Machine builders and metal shops need to pick up steel plates and blocks by one flat face, with no slings or jaws. They need a round DC lifting electromagnet that a hoist or a robot arm carries as its hand, with its working face down. It may stay switched on for a whole shift, in shop air at about 25 °C, among oil and splashed coolant.

The carrying machine has a flat bracket that covers the whole back of the magnet. A separate fused supply gives switched 110 V DC, a release pulse and surge protection, and it stays on during an emergency stop. Cords get cut and crushed, so an operator must be able to change one by hand while the magnet stays on its bracket. The shops already stock cords with one type of plug. Users must be able to read the ratings on the installed magnet.

| Item | Target or limit |
|---|---|
| Rated breakaway pull | 8450 N (1900 lb) on clean, thick, ground plate, with the coil cold or hot |
| Working load | 200 kg, with breakaway at least 3.5 times that |
| Supply and duty | 110 V DC, 35 W cold, continuous |
| Magnet body | at most 140 mm across and 60 mm high |
| Cord side | plug and cord bend within 150 mm of the centre |
| Mass without cord | at most 5 kg |
| Mounting | two 3/8-16 UNC bolts, 50.8 mm apart, from the back |
| Cord | at least 3 m; female three-pole dual-key micro plug, 1/2-20 UNF; free leads at the supply end |
| Earthing | metal body earthed; earth makes first and breaks last, as in IEC 60204-1 |
| Volume | 200 a year |
| Making cost | at most 180 US dollars, cord included |

The designer's answer:

**1. What the pull asks of the steel**

The governing load is the breakaway pull of 8450 N. The 200 kg working load is only 1960 N. Pull goes with flux squared over pole area, so the poles are sized by flux density. Stress hardly matters: the outer ring takes about 4200 N over 4448 mm², or 0.95 MPa.

I choose a pot: a centre pole, a coil round it and an outer ring, all facing the workpiece. The centre pole is 75 mm in diameter (4418 mm²). The ring runs from 106 to 130 mm (4448 mm²). The rated pull then needs √(2 × 4π×10⁻⁷ × 8450 / (1/0.004418 + 1/0.004448)) = 6.9 mWb. That is about 1.55 T in the pole and in the plain ring, which mild steel carries. The port and earth pocket take about 6% out of the ring at their height, and the mounting holes 3% out of the pole, so the flux crowds to about 1.6 T there.

- A 120 mm body with the same groove leaves 2485 mm² of ring, which would need 2.3 T. The steel saturates first.
- A 127 mm body with a 15 mm back has 3843 mm² of ring and too thin a margin. I estimate 9300 N cold and 8700 N hot with a 0.025 mm gap. Hot, a 0.05 mm gap gives about 8400 N, 50 N short, and a less permeable batch of steel costs up to 4% more, which leaves about 8060 N, 390 N short.
- A 140 mm body of the same height adds 112 cm³ of steel, or 0.9 kg, and breaks the 5 kg limit.

**2. One piece of steel, 17 mm thick behind the coil**

A separate pole bolted to a cup is easier to machine, but the flux would cross a joint. A 0.05 mm gap at 1.5 T costs 60 ampere-turns, and the hot coil has only about 900. So cup and pole are one piece.

The flux turns outward at the root of the pole, through π × 75 × 17 = 4006 mm², at about 1.7 T. A 15 mm back would need 1.9 T, and a 12 mm back 2.4 T. With a 35.8 mm groove the body is 52.8 mm high.

**3. A coil that 110 V and 35 W almost dictate**

At a fixed voltage, wire gauge and mean turn set the ampere-turns, and the number of turns sets the power. With 30 AWG wire and a mean turn of 278 mm, 3675 turns take 1022 m of wire and have 346 ohms. That gives 0.318 A, 35 W and about 1170 ampere-turns cold. At 95 °C the resistance is about 30% higher, which leaves 900.

- 29 AWG wire would give about 1470 ampere-turns, but needs some 4600 turns to stay at 35 W. At this width the window grows to about 50 mm high and the body to about 71 mm, over the limit.
- A window twice as wide and half as high would cut the pole to 54 mm, where the pull needs 2.5 T.

The winding is therefore tall and narrow: 31.5 mm high and 10.5 mm deep, from 78 to 99 mm in diameter.

**4. A bobbin without a mould**

A moulded bobbin would suit thousands a year. At 200, a mould of 5000 dollars adds 25 dollars to each magnet in the first year, against a cost aim of 180. I build the bobbin from a phenolic laminate tube and two 0.8 mm laminate washers, glued on steps at the tube's ends. The tube has 0.2 mm of room all round the pole.

The top washer has two slots for the ends of the winding. Both washers reach 1 mm beyond the winding and stay 2.5 mm from the groove wall. The leads run in that gap.

**5. Holding the coil in a magnet that hangs face down**

Alumina-filled epoxy fills the groove. It carries heat to the steel, keeps out coolant and holds the coil up. A ring groove in each wall, 1.5 mm wide and 0.5 mm deep, keys it in just above the coil. Its surface lies 0.4 mm below the poles at the walls and 1 mm in the middle, so it never holds the workpiece off. At least 1.7 mm covers the coil.

**6. A cord that comes off by hand**

A cord potted into the body would be cheaper, but an operator could not change it by hand. The bracket covers the back, so a bought receptacle goes in the side, near mid height. There its port opens into the groove, above the solid back.

The mounting thread is 1/4-18 NPSM, parallel, with a gasket on a 19.05 mm spot face. The wall leaves room for a 9 mm stub, about six threads, and the epoxy locks it. The cordset is bought: 12 ft of 3 x 22 AWG, rated 4 A for a third of an ampere. A threaded cap protects the receptacle when no cord is on.

**7. An earth on bare steel**

The earth pin is 1.5 mm longer than the other two, so it makes first and breaks last. Its lead must be screwed to the body. Beside the port, the wall behind the middle of the side pocket is at most 7 mm thick, too thin for an 8 mm drilled hole. The pocket therefore curves down under the port to the solid back, where an M3 x 6 screw with a captive toothed washer holds the ring lug. The lug passes through a 6.5 mm hole, and the 8 mm wide pocket keeps it from turning.

**8. Mounting**

Two blind 3/8-16 holes lie 50.8 mm apart in the back, in line with the connector. Each bolt takes 8450 / 2 = 4225 N, or 85 MPa on its 50 mm² stress area. The 28 mm of thread accepts a range of bolt lengths.

**Making 200 a year**

- Body: mild steel S235, turned from a sawn slug, with the groove, port, pocket and threads cut on the mill. The groove wastes 1.2 kg of cheap steel, but needs no pattern or die. The outside is blackened, and both poles are ground in one plane after potting.
- Tube: turned and bored from laminate tube.
- Washers: routed from laminate sheet, because a burnt edge could leak current.
- Label: printed on self-adhesive PET film and cut out.
- Winding: wound on the bobbin at the bench.
- Bought: wire, tapes, epoxy, receptacle, cap, cordset, lug, screw, splices and sleeves.

**Assembly, with every joint made in the open**

1. Crimp the lug, feed the leads through the port and screw the receptacle in while they can turn freely.
2. Hook the lug out into the side pocket and screw it down.
3. Glue the washers to the tube, wind and wrap the coil, splice on its two leads and measure it.
4. Lower the coil over the pole. With the coil centred, its washers clear the receptacle's leads by about 0.5 mm.
5. Link the leads above the poles, sleeve the splices, lay them in the gap and tuck them under the top washer's rim.
6. Test resistance, earth and insulation, while repair is still possible.
7. Tape over the earth pocket, then pour, degas and cure the epoxy with the face up.
8. Grind and oil the poles, measure the pull, stick on the label and fit the cap.

In service only the cord and cap are replaced.

**Check against the brief**

- Rated pull: to be tested. The gaps take the same ampere-turns as in the 127 mm body while the fields of pole and ring add up to the same. The pull is then (1/0.004418 + 1/0.003843) / (1/0.004418 + 1/0.004448) = 1.078 times as high. The ring and the back run at lower fields than in that body, and the ring saves more ampere-turns than the pole's higher field costs, so the coil has enough. That gives about 10000 N cold and 9350 N hot with a 0.025 mm gap, and 9050 N hot with a 0.05 mm gap. Less 4% for the poorer steel, 9050 N is about 8690 N, 240 N above the rating.
- Working load: to be tested. The rating gives 8450 / 1960 = 4.3. An estimated 8400 N at a 0.1 mm gap still gives 4.3. Thin, rough or rusty plate holds less: before release its pull must be measured, and the instructions must give lower loads for it that keep the factor of 3.5.
- Supply: met, 35 W cold at 110 V.
- Continuous duty: to be tested. Hot, the coil takes 27 W. If the bracket sheds as much heat as the back that it covers, 0.048 m² at about 11 W/m²K leaves the body some 51 K above the air, too hot to touch. The label must therefore bear a hot-surface sign, and the instructions must call for heat-resistant gloves to handle the hot magnet or change its cord, as the cord's nut is bare metal. The heating test must be run on a bracket.
- Body size: met, 130 mm across and 52.8 mm high.
- Cord side: met if the bend is held still. The plug ends about 115 mm from the centre, which leaves 35 mm for the bend. Five cord diameters inside it and the cord itself take 6 × 5.3 = 32 mm, so the cord's guard, which must hold the bend still, may add 3 mm there.
- Mass: met, about 4.8 kg.
- Mounting: met, two 3/8-16 holes at 50.8 mm.
- Cord: met, 3.7 m with the stocked plug and free leads; it unscrews by hand at the side.
- Earthing: met in layout; continuity is tested on each magnet.
- Splashes: to be tested, with the cord or cap on.
- Readable ratings: met in place, as the side label stays in view below the bracket. Its print isn't in the model yet, and must give 110 V DC, 35 W, continuous duty, the breakaway pull of 8450 N (1900 lb) on clean, thick, ground plate and the working load of 200 kg, beside the hot-surface sign.
- Volume: met; no steel or laminate piece that the shop makes needs a mould, pattern or die.
- Cost: not costed. Prices of the materials and bought parts and the shop's hours have to be added up against the 180 dollars before release. The bar-turned body, built-up bobbin and bought connector serve it.

Two weak spots remain. A failed coil or receptacle scraps the magnet, because both are potted in. A power failure or a cut cord drops the load, so nobody may stand under it. The instructions must allow lifting only with the cord run to the hoist or along the arm in a flexible guard that opens by hand.

One need is still missed: before release the separate supply must have a standby battery, with an alarm, that holds the load until it is set down. Its size has to be worked out from 35 W and the time that setting down takes, and the buyer has to agree to it. The model has neither this battery nor the cord's guard, which is still to be chosen.

design.py (build123d, millimetres) builds the pieces and their assembly, and ends with product, the parts list, where each made piece names the folder of its shop programs. Its other words: bodies: what moves as one, the first standing still; joins: how the copies of a body hold; joints: a tree, each at 0 in the pose drawn; cables: drawn only; order: each copy with the way it comes from, and how far; show: about six seconds of the product at work; stands: false if it is held, hung or bolted down; mounted: what a wall, door or bench holds; comes_out: pulls right out; part_of: the larger machine; in_place: wound, tied or threaded where it sits; carries: the load of its use; yearly: how many are made in a year; spec: the ratings, loads, sizes and flows of such a product; drives: what moves each axis; tools: tool points with their payload.

FILE: design.py
"""Round holding electromagnet, 130 x 53 mm, 110 V DC, 35 W, 1900 lb, with its cordset."""

import math

from build123d import *


# Body: on thick ground plate its poles hold about 10000 N with the coil cold and 9350 N with it hot; the rating is 8450 N
BODY_D = 130
BODY_H = 52.8
POLE_D = 75
BORE_D = 106
BACK_CHAMFER = 2
EDGE_BREAK = 0.3
BACK_T = 17  # steel behind the coil groove
KEY_W = 1.5  # a ring groove in each wall, just above the coil, keys the epoxy in
KEY_DEPTH = 0.5

# Mounting holes, 3/8-16 UNC, in line with the connector
MOUNT_SPACING = 50.8
MOUNT_D = 9.525
MOUNT_PITCH = 25.4 / 16
MOUNT_THREAD = 28  # depth
MOUNT_DRILL_D = 25.4 * 5 / 16
MOUNT_DRILL = 33
MOUNT_SINK_D = 10.5
DRILL_POINT = 140

# Side port on a spot face
PORT_ANGLE = 101
PORT_Z = BACK_T + 10.4  # near mid height
PORT_D = 13.36
PORT_PITCH = 25.4 / 18
PORT_SINK_D = 13.8
SPOT_D = 19.05
SPOT_DEPTH = 1

# Earth point: a pocket in the side curves round under the port, and is filled flush with epoxy. The green lead comes out of the groove
# at its upper end, and its R1.25-3 ring lug is screwed to the solid back at the other, by an M3 x 6 screw with a captive washer
POCKET_R = 16  # about the port
POCKET_W = 8  # its walls keep the lug from turning
POCKET_DEPTH = 6.5  # below the spot face
LEAD_HOLE_D = 6.5  # passes the crimped lug
LEAD_HOLE_L = 9.5
EARTH_ANGLE = -90
EARTH_D = 3
EARTH_PITCH = 0.5
EARTH_THREAD = 6
EARTH_DRILL_D = 2.5
EARTH_DRILL = 8
EARTH_POINT = 118
SCREW_L = 6
SCREW_NECK_D = 2.6
SCREW_NECK_L = 1
SCREW_HEAD_D = 5.6
SCREW_HEAD_H = 2.4
SCREW_RECESS = (3, 0.7, 1.5)
CLEAR_D = 3.2
LOCK_D = 6
LOCK_BORE = 2.8
LOCK_T = 0.4
LOCK_TEETH = 6
LOCK_NOTCH = 1.2
LUG_D = 5.5
LUG_T = 0.8
LUG_L = 9.8
LUG_NECK = 2.4
BARREL_D = 3.4
BARREL_L = 4.8
BARREL_Z = 1.8

# Coil: 3675 turns of 30 AWG on a built-up bobbin, whose window the wire fills to 67%; 1022 m, 346 ohm, 35 W and 1170 ampere-turns cold,
# 900 ampere-turns at its running heat of about 95 C
LAYERS = 35
LAYER_TURNS = 105
WIRE_D = 0.3  # the room of a turn; the wire is 0.277 over its enamel, and 0.284 at most
WIRE_BEND = 0.9
TUBE_PLAY = 0.4
TUBE_D = 78
STEP_D = 77
TUBE_LEAD_IN = 0.3
WASHER_PLAY = 0.2
WASHER_T = 0.8
WASHER_RIM = 1  # beyond the winding
SLOT_W = 2.5
SLOT_ANGLE = 168
START_SLOT_R = 41.5
FINISH_SLOT_R = 47.5
TAPE_T = 0.2

# The coil's own 22 AWG leads are spliced to the winding at the bench and taped down, on the side away from the port
SPLICE_ANGLE = 162
SPLICE_D = 1.4
SPLICE_L = 6
SPLICE_Z = 31
SLEEVE_D = 1.9
SLEEVE_L = 12
BAND_W = 25
LOOP_Z = 19.5  # each end of the winding dips this low: over 40 mm of it is free for stripping and crimping

# Each meets a lead of the receptacle a quarter turn on. Both stand 60 mm out of the groove when the coil is seated, are spliced
# 35 mm above the poles, and then lie round the coil with no slack, under the rim of the top washer.
# Sleeve and epoxy insulate each splice from the wall
LINK_ANGLE = 82
LINK_Z = 47.5
LEAD_D = 1.3
LEAD_BEND = 4
LEAD_STEP = 20
RISER_R = 52.2  # the receptacle's leads keep to the wall, so that the washers pass them
EARTH_LEAD_R = 51.7

# Epoxy: its surface is a meniscus just below the poles
POTTING_EDGE = 0.4
POTTING_SAG = 1
POTTING_PLAY = 0.1

# Micro connector: 3 poles, dual key, 1/2-20 UNF coupling
COUPLING_D = 12.7
COUPLING_PITCH = 25.4 / 20
PIN_D = 1
PIN_CIRCLE = 5
PIN_ANGLES = (270, 30, 150)  # 1 earth, 2 and 3 coil
NOSE_D = 8.3
KEY_ANGLES = (60, 120)
KEY_D = 1.2
MATING_PLAY = 0.2

# Receptacle, from the spot face outward
STUB_L = 9  # six threads; the epoxy locks them
GASKET_T = 1
GASKET_GAP = 0.8  # the hexagon squeezes the gasket by a fifth, 50 degrees after it touches
HEX_AF = 17
HEX_TOP = 5
COUPLING_L = 12
SHELL_CHAMFER = 0.7
INSERT_D = 9.6
INSERT_BACK = -3
WELL_DEPTH = 9
PIN_L = 6
EARTH_PIN_L = 7.5  # it makes first and breaks last, as IEC 60204-1 asks
PIN_TIP = 0.4
CUP_D = 1.6
CUP_L = 2.5

# Dust cap
CAP_WALL = 1.6
CAP_L = 18
CAP_FLUTES = 12  # finger grip
CAP_FLUTE_D = 1
CAP_FLUTE_L = 13

# Rating label, 2.75 x 1.25 in
LABEL_W = 69.9
LABEL_H = 31.8
LABEL_T = 0.25
LABEL_CORNER = 2.5
LABEL_ANGLE = -70

# Plug, from its nose backward
PLUG_AT = (-33, -127)
PLUG_ANGLE = -60
PLUG_L = 42
NUT_D = 14.3
NUT_L = 12
NUT_THREAD = 9
NUT_LIP = 1.5
NUT_PLAY = 0.1
KNURL_COUNT = 24
KNURL_ROWS = 10
KNURL_DEPTH = 0.2
FERRULE_D = 9.8
FERRULE_END = 26
COLLAR_D = 12  # keeps the nut captive
GRIP_D = 10.4
GRIP_END_D = 9.2
RIB_D = 10.2
RIB_W = 2.5
RIB_ROUND = 0.4
CORD_ENTRY_D = 7
CORD_ENTRY_L = 1
NOSE_SETBACK = 0.5
SOCKET_D = 1.8
SOCKET_SETBACK = 2
SEAL_D = 11.5  # the receptacle's nose bears on this ring
SEAL_T = 1
KEYWAY_L = NUT_THREAD  # the keyways run on under the seal, so that the keys let the nut squeeze it

# Cord, 3 x 22 AWG, 12 ft: eight turns in a hank, and a ninth that is wrapped round them
CORD_D = 5.3
CORE_D = 1.5  # its free leads lie under the hank
CORE_L = 30
CORE_R = 0.9
HANK_AT = (-127, -135)
HANK_R = 65.5
HANK_OVAL = 1.5
HANK_TURNS = 8
HANK_STEP = 20
HANK_SHORT = 100
BUNDLE_FLAT = 12
BUNDLE_R = 3.5
WRAP_ANGLES = (52, 108, 148, 175, 201, 228, 261, 290, 316, 343, 380, 440)  # where the wrap lies outside, over, inside and under, in turn

# Worked-out sizes
GROOVE_R = (POLE_D + BORE_D) / 4
SPOT_R = BODY_D / 2 - SPOT_DEPTH
WINDING_H = LAYER_TURNS * WIRE_D
WINDING_D = TUBE_D + 2 * LAYERS * WIRE_D
TUBE_BORE = POLE_D + TUBE_PLAY
TUBE_H = WINDING_H + 2 * WASHER_T
WINDING_Z = BACK_T + WASHER_T
COIL_TOP = BACK_T + TUBE_H
KEY_Z = COIL_TOP
WRAP_R = WINDING_D / 2 + TAPE_T
WASHER_D = WINDING_D + 2 * WASHER_RIM
WASHER_BORE = STEP_D + WASHER_PLAY
LEAD_R = WRAP_R + SLEEVE_D / 2
TAIL_R = WRAP_R + (WIRE_D + POTTING_PLAY) / 2
LEAD_HOLE_ANGLE = -math.degrees(math.asin(PIN_CIRCLE / 2 / POCKET_R))  # level with the earth pin
LUG_END_ANGLE = EARTH_ANGLE + 2 * math.degrees(math.asin(LUG_L / 2 / POCKET_R))
SHELL_TOP = HEX_TOP + COUPLING_L
INSERT_FRONT = SHELL_TOP - WELL_DEPTH
LABEL_WRAP = math.degrees(LABEL_W / (BODY_D / 2 + LABEL_T / 2))
RIB_BACK = PLUG_L - CORD_ENTRY_L
PLUG_LEAN = (NUT_D - RIB_D) / 2 / (RIB_BACK - NUT_L)  # it rests on its nut and its rib

ON_BASE = (Align.CENTER, Align.CENTER, Align.MIN)
FROM_TOP = (Align.CENTER, Align.CENTER, Align.MAX)
UP, DOWN, INWARD = Vector(0, 0, 1), Vector(0, 0, -1), Vector(-1, 0, 0)


def polar(radius, angle, z=0):
    return Vector(radius * math.cos(math.radians(angle)), radius * math.sin(math.radians(angle)), z)


# The body and all that it holds are drawn with the port on +X; MAGNET turns them into place.
MAGNET = Rot(0, 0, PORT_ANGLE)
PORT = Plane(origin=(SPOT_R, 0, PORT_Z), x_dir=(0, 1, 0), z_dir=(1, 0, 0))
MOUNTS = [(side * MOUNT_SPACING / 2, 0) for side in (-1, 1)]
POCKET = PORT.offset(-POCKET_DEPTH)
EARTH_AT, LEAD_HOLE_AT = polar(POCKET_R, EARTH_ANGLE), polar(POCKET_R, LEAD_HOLE_ANGLE)
LUG = Plane(origin=POCKET.from_local_coords(EARTH_AT), z_dir=POCKET.z_dir,
            x_dir=POCKET.from_local_coords(polar(POCKET_R, LUG_END_ANGLE)) - POCKET.from_local_coords(EARTH_AT))
PINS = [polar(PIN_CIRCLE / 2, angle) for angle in PIN_ANGLES]
SPLICES = [*[Plane(origin=polar(LEAD_R, side * SPLICE_ANGLE, SPLICE_Z)) for side in (1, -1)],
           *[Plane(origin=polar(LEAD_R, side * LINK_ANGLE, LINK_Z), x_dir=UP, z_dir=polar(1, side * LINK_ANGLE + 90)) for side in (1, -1)]]
SLOTS = [(START_SLOT_R, SLOT_ANGLE), (FINISH_SLOT_R, -SLOT_ANGLE)]
PLUG = Plane(origin=(*PLUG_AT, NUT_D / 2 + PLUG_LEAN * NUT_L), x_dir=polar(1, PLUG_ANGLE + 90), z_dir=polar(1, PLUG_ANGLE, PLUG_LEAN))


# Ways of the wires, as (point, direction)

def pin_tail(pin):
    return PORT.from_local_coords(PINS[pin] + UP * (INSERT_BACK - CUP_L))


def round_coil(radius, angle, z, way):
    """A point in the gap between coil and wall; way is 1 for anticlockwise."""
    return polar(radius, angle, z), polar(way, angle + 90)


def lead_to_link(foot, side):
    """Up the gap from a point, over, and round the coil into the splice that links coil and receptacle on that side."""
    radius, angle, link = math.hypot(foot.X, foot.Y), math.degrees(math.atan2(foot.Y, foot.X)), side * LINK_ANGLE
    way = 1 if link > angle else -1
    middle, along = round_coil(LEAD_R, link, LINK_Z, way)
    return [(foot, UP), (polar(radius, angle, LINK_Z - LEAD_BEND), UP),
            round_coil(radius, angle + way * math.degrees(LEAD_BEND / radius), LINK_Z, way),
            *[round_coil(LEAD_R, link - way * k * LEAD_STEP, LINK_Z, way) for k in (3, 2, 1)],
            (middle - along * SLEEVE_L / 2, along), (middle - along * SPLICE_L / 2, along)]


def coil_lead(side):
    return lead_to_link(polar(LEAD_R, side * SPLICE_ANGLE, SPLICE_Z + SPLICE_L / 2), side)


def receptacle_lead(pin, side):
    start = pin_tail(pin)
    return [(start, INWARD), (Vector(RISER_R + LEAD_BEND, start.Y, start.Z), INWARD),
            *lead_to_link(Vector(RISER_R, start.Y, start.Z + LEAD_BEND), side)]


def earth_lead():
    """From pin 1 along the wall, out through the lead hole, and round the pocket into the lug."""
    start, hole = pin_tail(0), POCKET.from_local_coords(LEAD_HOLE_AT)
    centres = EARTH_LEAD_R + LEAD_BEND
    first, second = [math.degrees(math.asin(y / centres)) for y in (LEAD_BEND, hole.Y - LEAD_BEND)]
    onward = LEAD_HOLE_ANGLE - math.degrees(LEAD_BEND / POCKET_R)
    return [(start, INWARD), (Vector(polar(centres, first).X, start.Y, start.Z), INWARD),
            round_coil(EARTH_LEAD_R, first, start.Z, 1), round_coil(EARTH_LEAD_R, second, start.Z, 1),
            (Vector(polar(centres, second).X, hole.Y, hole.Z), -INWARD),
            (POCKET.from_local_coords(polar(POCKET_R, onward, BARREL_Z)), POCKET.from_local_coords(polar(1, onward - 90)) - POCKET.origin),
            (LUG.from_local_coords((LUG_L, 0, BARREL_Z)), -LUG.x_dir)]


def winding_end(radius, angle):
    """Outward along a slot of the top washer, down the wrap, and up into a splice."""
    outward, splice = polar(1, angle), math.copysign(SPLICE_ANGLE, angle)
    over, loop = COIL_TOP - WIRE_D / 2, TAIL_R * math.radians(SLOT_ANGLE - SPLICE_ANGLE) / 2
    return [(polar(radius, angle, over - WIRE_BEND), UP), (polar(radius + WIRE_BEND, angle, over), outward),
            (polar(TAIL_R - WIRE_BEND, angle, over), outward), (polar(TAIL_R, angle, over - WIRE_BEND), DOWN),
            (polar(TAIL_R, angle, LOOP_Z + loop), DOWN), round_coil((TAIL_R + LEAD_R) / 2, (angle + splice) / 2, LOOP_Z, -math.copysign(1, angle)),
            (polar(LEAD_R, splice, LOOP_Z + loop), UP), (polar(LEAD_R, splice, SPLICE_Z - SPLICE_L / 2), UP)]


WIRES = [*[(LEAD_D, "red plastic", way) for way in (receptacle_lead(1, 1), receptacle_lead(2, -1), coil_lead(1), coil_lead(-1))],
         (LEAD_D, "green plastic", earth_lead()), *[(WIRE_D, "copper", winding_end(*slot)) for slot in SLOTS]]


def bundle(angle, phase, radius):
    """A point of the hank at an angle in plan. Phase runs round the bundle's oval section: 0 outside, 1 over, 2 inside, 3 under."""
    quarter = (BUNDLE_FLAT + math.pi * radius) / 2
    half, run = divmod(phase * quarter + math.pi * radius / 2, 2 * quarter)
    bend = min(run / radius, math.pi)
    out, up = BUNDLE_FLAT / 2 + radius * math.sin(bend) - (run - bend * radius), -radius * math.cos(bend)
    way = -1 if half % 2 else 1
    middle = HANK_R + HANK_OVAL * math.cos(math.radians(2 * angle))
    return Vector(*HANK_AT) + polar(middle + way * out, angle, BUNDLE_R + 1.5 * CORD_D + way * up)


def cord():
    """From the plug, wrapped three times round the bundle, then through the hank to the free end."""
    points = [PLUG.from_local_coords((0, 0, -PLUG_L))]
    for phase, (angle, following) in enumerate(zip(WRAP_ANGLES, WRAP_ANGLES[1:])):
        points += [bundle(angle + (following - angle) * k / 3, phase + k / 3, BUNDLE_R + CORD_D) for k in range(3)]
    points.append(bundle(WRAP_ANGLES[-1] + HANK_STEP, 3, BUNDLE_R + CORD_D - 1))
    for turned in range(3 * HANK_STEP, 360 * HANK_TURNS - HANK_SHORT, HANK_STEP):
        points.append(bundle(WRAP_ANGLES[-1] + turned, 3 + turned / 90 / HANK_TURNS, BUNDLE_R))
    chords = [(b - a).normalized() for a, b in zip(points, points[1:])]
    return list(zip(points, [-PLUG.z_dir, *[(a + b).normalized() for a, b in zip(chords, chords[1:])], chords[-1]]))


def free_lead(angle):
    """One core where it leaves the jacket, for the terminals of the supply."""
    end, way = cord()[-1]
    start = Plane(origin=end, z_dir=way).from_local_coords(polar(CORE_R, angle))
    return [(start, way), (start + way * CORE_L, way)]


# Shapes that several pieces use

def ring(outside, bore, height, align=ON_BASE):
    with BuildPart() as part:
        Cylinder(outside / 2, height, align=align)
        Cylinder(bore / 2, height, align=align, mode=Mode.SUBTRACT)
    return part.part


def blind_thread(thread_d, thread_l, drill_d, drill_l, point, sink_d):
    """The room of a countersunk, blind tapped hole, along +Z from its mouth."""
    tip = drill_l + drill_d / 2 / math.tan(math.radians(point / 2))
    with BuildPart() as hole:
        with BuildSketch(Plane.XZ):
            Polygon((0, 0), (sink_d / 2, 0), (thread_d / 2, (sink_d - thread_d) / 2), (thread_d / 2, thread_l),
                    (drill_d / 2, thread_l), (drill_d / 2, drill_l), (0, tip), align=None)
        revolve(axis=Axis.Z)
    return hole.part


def earth_pocket():
    """The room of the pocket and of its lead hole."""
    with BuildPart() as pocket:
        with BuildSketch(POCKET):
            SlotArc(Edge.make_circle(POCKET_R, start_angle=EARTH_ANGLE, end_angle=LEAD_HOLE_ANGLE), POCKET_W)
        extrude(amount=POCKET_DEPTH + 2 * SPOT_DEPTH)
        with Locations(POCKET.location * Pos(LEAD_HOLE_AT)):
            Cylinder(LEAD_HOLE_D / 2, LEAD_HOLE_L, align=FROM_TOP)
            Cone(LEAD_HOLE_D / 2, LEAD_HOLE_D / 2 + EDGE_BREAK, EDGE_BREAK, align=FROM_TOP)
    return pocket.part


def contact_pin(length):
    with BuildPart() as pin:
        with Locations((0, 0, INSERT_BACK)):
            Cylinder(PIN_D / 2, INSERT_FRONT + length - INSERT_BACK, align=ON_BASE)
            Cylinder(CUP_D / 2, CUP_L, align=FROM_TOP)
        fillet(pin.edges().sort_by(Axis.Z)[-1], PIN_TIP)
    return pin.part


def taut_band(grow):
    """All that lies within tape drawn round the wrapped coil and over both sleeves."""
    coil, sleeve = WRAP_R + grow, SLEEVE_D / 2 + grow
    spread = math.degrees(math.acos((coil - sleeve) / LEAD_R))
    with BuildPart() as band:
        with BuildSketch():
            with BuildLine():
                for angle, following in ((-SPLICE_ANGLE, SPLICE_ANGLE), (SPLICE_ANGLE, 360 - SPLICE_ANGLE)):
                    at = polar(LEAD_R, angle)
                    Line(polar(coil, angle - spread), at + polar(sleeve, angle - spread))
                    CenterArc(at, sleeve, angle - spread, 2 * spread)
                    Line(at + polar(sleeve, angle + spread), polar(coil, angle + spread))
                    CenterArc((0, 0), coil, angle + spread, following - angle - 2 * spread)
            make_face()
        extrude(amount=BAND_W / 2, both=True)
    return band.part


def wire_room(d, way):
    with BuildPart() as room:
        with BuildLine() as path:
            for (start, heading), (end, following) in zip(way, way[1:]):
                if heading == following:
                    Line(start, end)
                elif (heading + following).normalized() == (end - start).normalized():
                    TangentArc(start, end, tangent=heading)
                else:
                    Spline(start, end, tangents=(heading, following))
        with BuildSketch(Plane(origin=way[0][0], z_dir=way[0][1])):
            Circle(d / 2 + POTTING_PLAY)
        sweep(path=path.wire())
    return room.part


# Pieces that are made

def make_body():
    """Cup and centre pole in one piece, so that the flux crosses no joint."""
    outer, bore, pole = BODY_D / 2, BORE_D / 2, POLE_D / 2
    mount_hole = blind_thread(MOUNT_D, MOUNT_THREAD, MOUNT_DRILL_D, MOUNT_DRILL, DRILL_POINT, MOUNT_SINK_D)
    earth_hole = blind_thread(EARTH_D, EARTH_THREAD, EARTH_DRILL_D, EARTH_DRILL, EARTH_POINT, CLEAR_D)
    pocket = earth_pocket()
    with BuildPart() as body:
        with BuildSketch(Plane.XZ) as section:
            Rectangle(outer, BODY_H, align=Align.MIN)
            chamfer(section.vertices().group_by(Axis.X)[-1].sort_by(Axis.Y)[0], BACK_CHAMFER)
            with Locations((pole, BACK_T)):
                Rectangle(bore - pole, BODY_H, align=Align.MIN, mode=Mode.SUBTRACT)
            chamfer(section.vertices().group_by(Axis.Y)[-1].sort_by(Axis.X)[1:], EDGE_BREAK)
            with Locations((pole - KEY_DEPTH, KEY_Z)):
                Rectangle(bore - pole + 2 * KEY_DEPTH, KEY_W, align=Align.MIN, mode=Mode.SUBTRACT)
        revolve(axis=Axis.Z)
        with Locations(*MOUNTS):
            add(mount_hole, mode=Mode.SUBTRACT)
        add(pocket, mode=Mode.SUBTRACT)
        with Locations(LUG):
            add(earth_hole, rotation=(180, 0, 0), mode=Mode.SUBTRACT)
        with Locations(PORT):
            Cylinder(SPOT_D / 2, 2 * SPOT_DEPTH, align=ON_BASE, mode=Mode.SUBTRACT)
            CounterSinkHole(PORT_D / 2, PORT_SINK_D / 2, depth=SPOT_R - GROOVE_R, counter_sink_angle=90)
    return body.part


def make_coil_tube():
    """Slips over the centre pole; a step at each end seats a washer."""
    with BuildPart() as tube:
        Cylinder(STEP_D / 2, TUBE_H, align=ON_BASE)
        with Locations((0, 0, WASHER_T)):
            Cylinder(TUBE_D / 2, WINDING_H, align=ON_BASE)
        Hole(TUBE_BORE / 2, depth=TUBE_H)
        ends = tube.edges().filter_by(GeomType.CIRCLE).group_by(Axis.Z)
        chamfer(ends[0] + ends[-1], TUBE_LEAD_IN)
    return tube.part


def make_floor_washer():
    with BuildPart() as washer:
        with BuildSketch():
            Circle(WASHER_D / 2)
            Circle(WASHER_BORE / 2, mode=Mode.SUBTRACT)
        extrude(amount=WASHER_T)
    return washer.part


def make_top_washer():
    """The start of the winding leaves by the long slot, its finish by the short one."""
    with BuildPart() as washer:
        with BuildSketch():
            Circle(WASHER_D / 2)
            Circle(WASHER_BORE / 2, mode=Mode.SUBTRACT)
            for radius, angle in SLOTS:
                SlotArc(Edge.make_line(polar(radius, angle), polar(WASHER_D / 2 + SLOT_W, angle)), SLOT_W, mode=Mode.SUBTRACT)
        extrude(amount=WASHER_T)
    return washer.part


def make_label():
    """Wrapped on the body's side, centred on +X."""
    with BuildPart() as label:
        with BuildSketch(Plane.XZ.rotated((0, 0, -LABEL_WRAP / 2))):
            with Locations((BODY_D / 2, 0)):
                Rectangle(LABEL_T, LABEL_H, align=(Align.MIN, Align.CENTER))
        revolve(axis=Axis.Z, revolution_arc=LABEL_WRAP)
        fillet(label.edges().group_by(SortBy.LENGTH)[0], LABEL_CORNER)
    return label.part


# Wire, tape and resin, as wound and poured at the bench

def make_winding():
    return ring(WINDING_D, TUBE_D, WINDING_H)


def make_coil_wrap():
    return ring(2 * WRAP_R, WINDING_D, WINDING_H)


def make_lead_tape():
    outside, inside = taut_band(TAPE_T), taut_band(0)
    with BuildPart() as tape:
        add(outside)
        add(inside, mode=Mode.SUBTRACT)
    return tape.part


def make_potting():
    """Epoxy as cured round the coil, the leads, the earth point and the back of the receptacle."""
    pole, bore, top = POLE_D / 2, BORE_D / 2, BODY_H - POTTING_EDGE
    pocket, band, lug, pin = earth_pocket(), taut_band(TAPE_T), make_earth_lug(), make_receptacle_pin()
    wires = [wire_room(d, way) for d, _, way in WIRES]
    with BuildPart() as potting:
        with BuildSketch(Plane.XZ):
            with BuildLine():
                Polyline((pole, top), (pole, BACK_T), (bore, BACK_T), (bore, top))
                ThreePointArc((bore, top), (GROOVE_R, BODY_H - POTTING_SAG), (pole, top))
            make_face()
            with Locations((pole - KEY_DEPTH, KEY_Z)):
                Rectangle(bore - pole + 2 * KEY_DEPTH, KEY_W, align=Align.MIN)
        revolve(axis=Axis.Z)
        add(pocket)
        Cylinder(BODY_D / 2, BODY_H, align=ON_BASE, rotation=(0, 0, 180), mode=Mode.INTERSECT)
        with Locations(PORT.offset(-STUB_L)):
            Cylinder(PORT_D / 2, SPOT_R - STUB_L - LEAD_R, align=FROM_TOP)
            Cylinder(INSERT_D / 2, STUB_L + INSERT_BACK, align=ON_BASE)
        with Locations((0, 0, BACK_T)):
            Cylinder(WRAP_R, TUBE_H, align=ON_BASE, mode=Mode.SUBTRACT)
        with Locations((0, 0, BACK_T), (0, 0, COIL_TOP - WASHER_T)):
            Cylinder(WASHER_D / 2, WASHER_T, align=ON_BASE, mode=Mode.SUBTRACT)
        with Locations((0, 0, SPLICE_Z)):
            add(band, mode=Mode.SUBTRACT)
        with Locations(*SPLICES):
            Cylinder(SLEEVE_D / 2 + POTTING_PLAY, SLEEVE_L, mode=Mode.SUBTRACT)
        with Locations(LUG):
            add(lug, mode=Mode.SUBTRACT)
            Cylinder(LOCK_D / 2 + POTTING_PLAY, LUG_T + LOCK_T + SCREW_HEAD_H, align=ON_BASE, mode=Mode.SUBTRACT)
        with Locations(PORT):
            with Locations(*PINS):
                add(pin, mode=Mode.SUBTRACT)
        add(wires, mode=Mode.SUBTRACT)
    return potting.part


# Bought parts

def make_splice():
    with BuildPart() as splice:
        Cylinder(SPLICE_D / 2, SPLICE_L)
    return splice.part


def make_splice_sleeve():
    return ring(SLEEVE_D, SPLICE_D, SLEEVE_L, align=Align.CENTER)


def make_earth_lug():
    """Ring terminal, its barrel along +X."""
    with BuildPart() as lug:
        with BuildSketch():
            Circle(LUG_D / 2)
            Rectangle(LUG_L - BARREL_L / 2, LUG_NECK, align=(Align.MIN, Align.CENTER))
            Circle(CLEAR_D / 2, mode=Mode.SUBTRACT)
        extrude(amount=LUG_T)
        with BuildSketch(Plane.YZ.offset(LUG_L)):
            with Locations((0, BARREL_Z)):
                Circle(BARREL_D / 2)
        extrude(amount=-BARREL_L)
    return lug.part


def make_lock_washer():
    """Captive on the screw's neck, behind the rolled thread."""
    with BuildPart() as washer:
        with BuildSketch():
            Circle(LOCK_D / 2)
            Circle(LOCK_BORE / 2, mode=Mode.SUBTRACT)
            with PolarLocations(LOCK_D / 2, LOCK_TEETH):
                Rectangle(LOCK_NOTCH, LOCK_NOTCH, mode=Mode.SUBTRACT)
        extrude(amount=LOCK_T)
    return washer.part


def make_earth_screw():
    with BuildPart() as screw:
        Cylinder(SCREW_HEAD_D / 2, SCREW_HEAD_H, align=ON_BASE)
        fillet(screw.edges().sort_by(Axis.Z)[-1], SCREW_HEAD_H / 2)
        Cylinder(SCREW_NECK_D / 2, SCREW_NECK_L, align=FROM_TOP)
        with Locations((0, 0, -SCREW_NECK_L)):
            Cylinder(EARTH_D / 2, SCREW_L - SCREW_NECK_L, align=FROM_TOP)
        with Locations((0, 0, SCREW_HEAD_H)):
            for turn in (0, 90):
                Box(*SCREW_RECESS, rotation=(0, 0, turn), align=FROM_TOP, mode=Mode.SUBTRACT)
    return screw.part


def make_receptacle_shell():
    """1/4-18 NPSM stub, hexagon and 1/2-20 UNF coupling; z = 0 is the spot face."""
    flat, corner = HEX_AF / 2, HEX_AF / math.sqrt(3)
    with BuildPart() as shell:
        with BuildSketch(Plane.XZ):
            Polygon((0, GASKET_GAP), (flat, GASKET_GAP), (corner, GASKET_GAP + SHELL_CHAMFER),
                    (corner, HEX_TOP - SHELL_CHAMFER), (flat, HEX_TOP), (0, HEX_TOP), align=None)
        revolve(axis=Axis.Z)
        with BuildSketch():
            RegularPolygon(flat, 6, major_radius=False)
        extrude(amount=HEX_TOP, mode=Mode.INTERSECT)
        with Locations((0, 0, GASKET_GAP)):
            Cylinder(PORT_D / 2, GASKET_GAP + STUB_L, align=FROM_TOP)
        Cylinder(COUPLING_D / 2, SHELL_TOP, align=ON_BASE)
        ends = shell.edges().filter_by(GeomType.CIRCLE).sort_by(Axis.Z)
        chamfer([ends[0], ends[-1]], SHELL_CHAMFER)
        Hole(INSERT_D / 2)
    return shell.part


def make_receptacle_gasket():
    return ring(HEX_AF, PORT_D, GASKET_T)


def make_receptacle_insert():
    """Carries the pins; its collar lines the well and has the two keys."""
    well = (NOSE_D + MATING_PLAY) / 2
    with BuildPart() as insert:
        with Locations((0, 0, INSERT_BACK)):
            Cylinder(INSERT_D / 2, SHELL_TOP - INSERT_BACK, align=ON_BASE)
        with BuildSketch(Plane.XY.offset(INSERT_FRONT)):
            Circle(well)
            with Locations(*[polar(NOSE_D / 2, angle) for angle in KEY_ANGLES]):
                Circle(KEY_D / 2, mode=Mode.SUBTRACT)
        extrude(amount=WELL_DEPTH, mode=Mode.SUBTRACT)
        with Locations(*PINS):
            Hole(PIN_D / 2)
    return insert.part


def make_receptacle_pin():
    return contact_pin(PIN_L)


def make_receptacle_earth_pin():
    return contact_pin(EARTH_PIN_L)


def make_dust_cap():
    outer = COUPLING_D / 2 + CAP_WALL
    with BuildPart() as cap:
        Cylinder(outer, CAP_L, align=ON_BASE)
        fillet(cap.edges().sort_by(Axis.Z)[-1], CAP_WALL / 2)
        Cylinder(COUPLING_D / 2, CAP_L - CAP_WALL, align=ON_BASE, mode=Mode.SUBTRACT)
        with PolarLocations(outer, CAP_FLUTES, start_angle=180 / CAP_FLUTES):
            Cylinder(CAP_FLUTE_D / 2, CAP_FLUTE_L, align=ON_BASE, mode=Mode.SUBTRACT)
    return cap.part


def make_plug_body():
    """The moulded grip, with a rib where the cord enters; z = 0 is the plug's nose."""
    with BuildPart() as grip:
        with BuildSketch(Plane.XZ) as section:
            Polygon((0, -FERRULE_END), (0, -PLUG_L), (CORD_ENTRY_D / 2, -PLUG_L), (RIB_D / 2, -RIB_BACK), (RIB_D / 2, RIB_W - RIB_BACK),
                    (GRIP_END_D / 2, RIB_W - RIB_BACK), (GRIP_D / 2, -FERRULE_END), align=None)
            fillet(section.vertices().filter_by_position(Axis.X, RIB_D / 2, RIB_D / 2), RIB_ROUND)
        revolve(axis=Axis.Z)
    return grip.part


def make_plug_ferrule():
    with BuildPart() as ferrule:
        with Locations((0, 0, -NUT_THREAD)):
            Cylinder(FERRULE_D / 2, FERRULE_END - NUT_THREAD, align=FROM_TOP)
            Cylinder(COLLAR_D / 2, NUT_L - NUT_LIP - NUT_PLAY - NUT_THREAD, align=FROM_TOP)
        Hole(NOSE_D / 2, depth=FERRULE_END)
    return ferrule.part


def make_plug_insert():
    """The nose that enters the receptacle, with two keyways."""
    with BuildPart() as insert:
        with Locations((0, 0, -NOSE_SETBACK)):
            Cylinder(NOSE_D / 2, FERRULE_END - NOSE_SETBACK, align=FROM_TOP)
        chamfer(insert.edges().sort_by(Axis.Z)[-1], EDGE_BREAK)
        with Locations(*[polar(NOSE_D / 2, angle) for angle in KEY_ANGLES]):
            Cylinder((KEY_D + MATING_PLAY) / 2, KEYWAY_L, align=FROM_TOP, mode=Mode.SUBTRACT)
        with Locations(*PINS):
            Hole(SOCKET_D / 2, depth=FERRULE_END)
    return insert.part


def make_plug_socket():
    with BuildPart() as socket:
        with Locations((0, 0, -FERRULE_END)):
            Cylinder(SOCKET_D / 2, FERRULE_END - SOCKET_SETBACK, align=ON_BASE)
        Hole(PIN_D / 2, depth=NUT_THREAD)
    return socket.part


def make_plug_seal():
    return ring(SEAL_D, NOSE_D, SEAL_T)


def make_coupling_nut():
    """Diamond knurled, with a 1/2-20 UNF thread."""
    corners = 2 * KNURL_COUNT
    with BuildPart() as nut:
        for row in range(KNURL_ROWS + 1):
            sunk = [row in (0, KNURL_ROWS) or (k + row) % 2 for k in range(corners)]
            with BuildSketch(Plane.XY.offset(-NUT_L * row / KNURL_ROWS)):
                Polygon(*[polar(NUT_D / 2 - KNURL_DEPTH * sunk[k], 360 * k / corners) for k in range(corners)], align=None)
        loft(ruled=True)
        CounterBoreHole(FERRULE_D / 2 + NUT_PLAY, COUPLING_D / 2, NUT_L - NUT_LIP, depth=NUT_L)
    return nut.part


if __name__ == "__main__":
    splice, sleeve, pin, socket = make_splice(), make_splice_sleeve(), make_receptacle_pin(), make_plug_socket()
    port, lug, plug = MAGNET * PORT.location, MAGNET * LUG.location, PLUG.location
    assembly = Compound(children=[
        MAGNET * make_body(),  # Body-1
        lug * make_earth_lug(),  # Earth lug-1
        lug * Pos(0, 0, LUG_T) * make_lock_washer(),  # Lock washer-1
        lug * Pos(0, 0, LUG_T + LOCK_T) * make_earth_screw(),  # Earth screw-1
        MAGNET * Pos(0, 0, BACK_T) * make_coil_tube(),  # Coil tube-1
        MAGNET * Pos(0, 0, BACK_T) * make_floor_washer(),  # Floor washer-1
        MAGNET * Pos(0, 0, COIL_TOP - WASHER_T) * make_top_washer(),  # Top washer-1
        MAGNET * Pos(0, 0, WINDING_Z) * make_winding(),  # Winding-1
        MAGNET * Pos(0, 0, WINDING_Z) * make_coil_wrap(),  # Coil wrap-1
        *[MAGNET * at.location * splice for at in SPLICES],  # Splice
        *[MAGNET * at.location * sleeve for at in SPLICES],  # Splice sleeve
        MAGNET * Pos(0, 0, SPLICE_Z) * make_lead_tape(),  # Lead tape-1
        port * make_receptacle_shell(),  # Receptacle shell-1
        port * make_receptacle_gasket(),  # Receptacle gasket-1
        port * make_receptacle_insert(),  # Receptacle insert-1
        port * Pos(PINS[0]) * make_receptacle_earth_pin(),  # Receptacle earth pin-1
        *[port * Pos(at) * pin for at in PINS[1:]],  # Receptacle pin
        MAGNET * make_potting(),  # Potting-1
        port * Pos(0, 0, HEX_TOP) * make_dust_cap(),  # Dust cap-1
        Rot(0, 0, LABEL_ANGLE) * Pos(0, 0, BODY_H / 2) * make_label(),  # Label-1
        plug * make_plug_body(),  # Plug body-1
        plug * make_plug_ferrule(),  # Plug ferrule-1
        plug * make_plug_insert(),  # Plug insert-1
        *[plug * Pos(at) * socket for at in PINS],  # Plug socket
        plug * Pos(0, 0, -NUT_THREAD) * make_plug_seal(),  # Plug seal-1
        plug * make_coupling_nut(),  # Coupling nut-1
    ])


def placed(point):
    return list(Vector(point).rotate(Axis.Z, PORT_ANGLE))


def cable(d, finish, way, place=list):
    return {"d": d, "finish": finish, "through": [["magnet", place(point), place(direction)] for point, direction in way]}


def thread(male, d, pitch, start, end):
    return {"male": male, "d": d, "pitch": pitch, "from": list(start), "to": list(end)}


def sleeved(k):
    return {"group": f"splice {k}", "steps": [
        {"put": [f"Splice-{k}"]}, {"put": [f"Splice sleeve-{k}"], "from": placed(SPLICES[k - 1].z_dir), "travel": SLEEVE_L}]}


def tucked(angle):
    return [placed(polar(WASHER_D / 2 - WRAP_R + POTTING_PLAY, angle)), [0, 0, 40]]


HOLDING_FORCE = 8450
RECEPTACLE = "micro receptacle, male, 3 poles, dual key, 1/2-20 UNF, 1/4-18 NPSM mount with gasket, 250 V 4 A, leading earth pin, with 22 AWG leads"
EARTH_SCREW = "SEMS screw M3 x 6, ISO 7045 pan head, cross recess, with captive toothed lock washer DIN 6907"
CORDSET = "micro cordset H-4553-M, straight female plug, 3 poles, 1/2-20 UNF, 250 V 4 A, 12 ft of 3 x 22 AWG"
LAMINATE = {"material": "phenolic laminate", "finish": "#8a5a2b plastic"}
OUTWARD = placed((1, 0, 0))
RECEPTACLE_PARTS = ["Receptacle shell-1", "Receptacle gasket-1", "Receptacle insert-1", "Receptacle earth pin-1", "Receptacle pin-1", "Receptacle pin-2"]
PLUG_PARTS = ["Plug body-1", "Plug ferrule-1", "Plug insert-1", "Plug socket-1", "Plug socket-2", "Plug socket-3", "Plug seal-1", "Coupling nut-1"]

product = {
    "name": "Round DC holding electromagnet, 130 x 53 mm, 110 V, 35 W, 1900 lb",
    "yearly": 200,
    "pieces": {
        "Body": {"folder": "body", "material": "mild steel S235", "finish": "#505154 steel",
                 "threads": [*[thread(False, MOUNT_D, MOUNT_PITCH, (x, y, 0), (x, y, MOUNT_THREAD)) for x, y in MOUNTS],
                             thread(False, PORT_D, PORT_PITCH, PORT.origin, (BORE_D / 2, 0, PORT_Z))]},
        "Coil tube": {"folder": "coil_tube", **LAMINATE},
        "Floor washer": {"folder": "floor_washer", **LAMINATE},
        "Top washer": {"folder": "top_washer", **LAMINATE},
        # The label is cut flat, and takes its curve as it is stuck on
        "Label": {"folder": "label", "material": "PET", "finish": "#c2c2be plastic"},
        # Wire, tape and resin are bought; the maker winds the coil on its bobbin and pots it
        "Winding": {"bought": "enamelled copper magnet wire 30 AWG, single build, class H, 3675 turns: coil 110 V DC 35 W, 346 ohm",
                    "material": "copper", "finish": "copper", "grams": 479},
        "Coil wrap": {"bought": "glass cloth tape 31.5 mm, class H", "material": "fabric", "finish": "white plastic", "grams": 3},
        "Lead tape": {"bought": "glass cloth tape 25 mm, class H", "material": "fabric", "finish": "#d9cfae plastic", "grams": 2},
        "Potting": {"bought": "black alumina-filled epoxy potting resin, class H", "material": "epoxy resin", "finish": "#050506 plastic", "grams": 68},
        "Splice": {"bought": "crimp splice terminal, tinned copper, 22 to 30 AWG", "material": "copper", "finish": "tin", "grams": 0.1},
        "Splice sleeve": {"bought": "heat-shrink tube 2.4/1.2, PVDF, 175 C", "material": "PVDF", "finish": "#b5482a plastic", "grams": 0.05},
        "Earth lug": {"bought": "ring terminal R1.25-3, tinned copper, 22 to 16 AWG", "material": "copper", "finish": "tin", "grams": 0.5},
        "Lock washer": {"bought": EARTH_SCREW, "material": "spring steel", "finish": "zinc steel", "grams": 0.06},
        "Earth screw": {"bought": EARTH_SCREW, "material": "bolt steel 23MnB4", "finish": "zinc steel", "grams": 0.7,
                        "threads": [thread(True, EARTH_D, EARTH_PITCH, (0, 0, -SCREW_NECK_L), (0, 0, -SCREW_L))]},
        "Receptacle shell": {"bought": RECEPTACLE, "material": "brass C360", "finish": "nickel", "grams": 15,
                             "threads": [thread(True, PORT_D, PORT_PITCH, (0, 0, 0), (0, 0, -STUB_L)),
                                         thread(True, COUPLING_D, COUPLING_PITCH, (0, 0, HEX_TOP), (0, 0, SHELL_TOP))]},
        "Receptacle gasket": {"bought": RECEPTACLE, "material": "rubber FKM", "finish": "black rubber", "grams": 0.1},
        "Receptacle insert": {"bought": RECEPTACLE, "material": "PBT-GF30 V0", "finish": "black plastic", "grams": 1.4},
        "Receptacle earth pin": {"bought": RECEPTACLE, "material": "brass C360", "finish": "gold", "grams": 0.16},
        "Receptacle pin": {"bought": RECEPTACLE, "material": "brass C360", "finish": "gold", "grams": 0.15},
        "Dust cap": {"bought": "threaded dust cap 1/2-20 UNF", "material": "LDPE", "finish": "#b3202c plastic", "grams": 1.4,
                     "threads": [thread(False, COUPLING_D, COUPLING_PITCH, (0, 0, 0), (0, 0, CAP_L - CAP_WALL))]},
        "Plug body": {"bought": CORDSET, "material": "TPU", "finish": "#dca50f plastic", "grams": 2},
        "Plug ferrule": {"bought": CORDSET, "material": "brass C360", "finish": "nickel", "grams": 4},
        "Plug insert": {"bought": CORDSET, "material": "PBT-GF30 V0", "finish": "black plastic", "grams": 2},
        "Plug socket": {"bought": CORDSET, "material": "brass C360", "finish": "gold", "grams": 0.4},
        "Plug seal": {"bought": CORDSET, "material": "rubber NBR", "finish": "black rubber", "grams": 0.06},
        "Coupling nut": {"bought": CORDSET, "material": "brass C360", "finish": "nickel", "grams": 4,
                         "threads": [thread(False, COUPLING_D, COUPLING_PITCH, (0, 0, 0), (0, 0, -NUT_THREAD))]},
    },
    "bodies": {"magnet": ["Body-1"], "cap": ["Dust cap-1"], "nut": ["Coupling nut-1"]},
    "joins": [
        ["Floor washer-1", "Coil tube-1", "glue"],
        ["Top washer-1", "Coil tube-1", "glue"],
        ["Winding-1", "Coil tube-1", "linked"],
        ["Coil wrap-1", "Winding-1", "glue"],
        ["Lead tape-1", "Coil wrap-1", "glue"],
        *[[f"Splice sleeve-{k}", "Lead tape-1", "glue"] for k in (1, 2)],
        *[[f"Splice-{k}", f"Splice sleeve-{k}", "press"] for k in (1, 2, 3, 4)],  # shrunk on
        *[["Potting-1", copy, "glue"] for copy in ("Body-1", "Coil wrap-1", "Top washer-1", "Splice sleeve-3", "Splice sleeve-4", "Receptacle insert-1")],
        ["Label-1", "Body-1", "glue"],
    ],
    # The magnet has no axis and no drive: the machine that it is bolted to carries it. A hand turns the cap and the nut.
    "joints": [
        {"name": "cap", "type": "screw", "on": "magnet", "moves": "cap", "at": placed(PORT.origin), "axis": OUTWARD,
         "pitch": COUPLING_PITCH, "range": [0, 7200], "comes_out": True},
        {"name": "nut", "type": "hinge", "on": "magnet", "moves": "nut", "at": list(PLUG.origin), "axis": list(PLUG.z_dir)},
    ],
    "drives": [],
    "tools": [{"on": "Body-1", "at": [0, 0, BODY_H], "payload_kg": 862}],
    # One rail: 110 V DC, 0.315 A, either polarity, from a separate supply that has the fuse, the on, off and release switch and the varistor.
    # Coil: red/black core, socket and pin 2, receptacle lead, splice 3, coil lead, splice 1, start of the winding;
    # its finish, splice 2, coil lead, splice 4, receptacle lead, pin and socket 3, red/white core.
    # Earth: green core, socket 1 and the long pin, green lead, lug and screw on bare steel of the body.
    # The leads are held by the epoxy, and the cord by its moulded plug.
    # There is no board, brake or sensor. An emergency stop halts the carrying machine and leaves this rail on, so that the load stays.
    "cables": [
        *[cable(d, finish, way, placed) for d, finish, way in WIRES],
        cable(CORD_D, "#dfb81e plastic", cord()),
        *[cable(CORE_D, finish, free_lead(angle)) for angle, finish in zip(PIN_ANGLES, ("green plastic", "#8c1a1a plastic", "#e0615a plastic"))],
    ],
    "order": [
        {"put": ["Body-1"]},
        # The receptacle is screwed in first, while its leads turn freely in the empty groove. The red ones are then led up the wall
        {"put": RECEPTACLE_PARTS, "from": OUTWARD, "travel": 20},
        # The lug, crimped at the bench, is hooked out through the lead hole by its eye and laid in the pocket
        {"put": ["Earth lug-1"], "from": OUTWARD, "travel": 15},
        {"put": ["Earth screw-1", "Lock washer-1"], "from": OUTWARD, "travel": 20},
        # The coil is finished and tested at the bench, with its own two leads, and goes in tied to nothing
        {"group": "coil", "steps": [
            {"put": ["Coil tube-1"]},
            {"put": ["Floor washer-1"], "from": [0, 0, -1], "travel": 10},
            {"put": ["Top washer-1"], "from": [0, 0, 1], "travel": 10},
            {"put": ["Winding-1"], "in_place": "wound"},
            {"put": ["Coil wrap-1"], "in_place": "wound"},
            sleeved(1), {"put": ["@splice 1"], "from": placed(polar(1, SPLICE_ANGLE)), "travel": 30},
            sleeved(2), {"put": ["@splice 2"], "from": placed(polar(1, -SPLICE_ANGLE)), "travel": 30},
            {"put": ["Lead tape-1"], "in_place": "wound"},
        ]},
        {"put": ["@coil"], "from": [0, 0, 1], "travel": 45},
        # With the coil seated, the leads are linked above the poles, laid down past the top washer and tucked under its rim
        sleeved(3), {"put": ["@splice 3"], "path": tucked(LINK_ANGLE)},
        sleeved(4), {"put": ["@splice 4"], "path": tucked(-LINK_ANGLE)},
        # Tape over the earth pocket dams the epoxy, which fills it through the lead hole under vacuum
        {"put": ["Potting-1"], "in_place": "poured"},
        {"put": ["Label-1"], "from": list(polar(1, LABEL_ANGLE)), "travel": 20},
        {"put": ["Dust cap-1"], "from": OUTWARD, "travel": 25},
        {"put": PLUG_PARTS, "from": [0, 0, 1], "travel": 60},
    ],
    "show": [{"move": {"cap": 7200}, "seconds": 2.5}, {"move": {"nut": 1800}, "seconds": 2}, {"light": True, "seconds": 1.5}],
    "part_of": "hoist or robot arm",
    "stands": False,
    "mounted": ["Body-1"],
    "carries": [{"on": ["Body-1"], "newtons": HOLDING_FORCE, "way": [0, 0, 1]}],
    "spec": {"grams": 4780, "size": [BODY_D, None, BODY_H], "volts": 110, "watts": 35,
             "mates": [["Body-1", "3/8-16"], ["Receptacle shell-1", "1/2-20"]],
             "loads": [{"on": "Body-1", "newtons": HOLDING_FORCE, "way": [0, 0, 1], "at": [0, 0, BODY_H]}]},
}
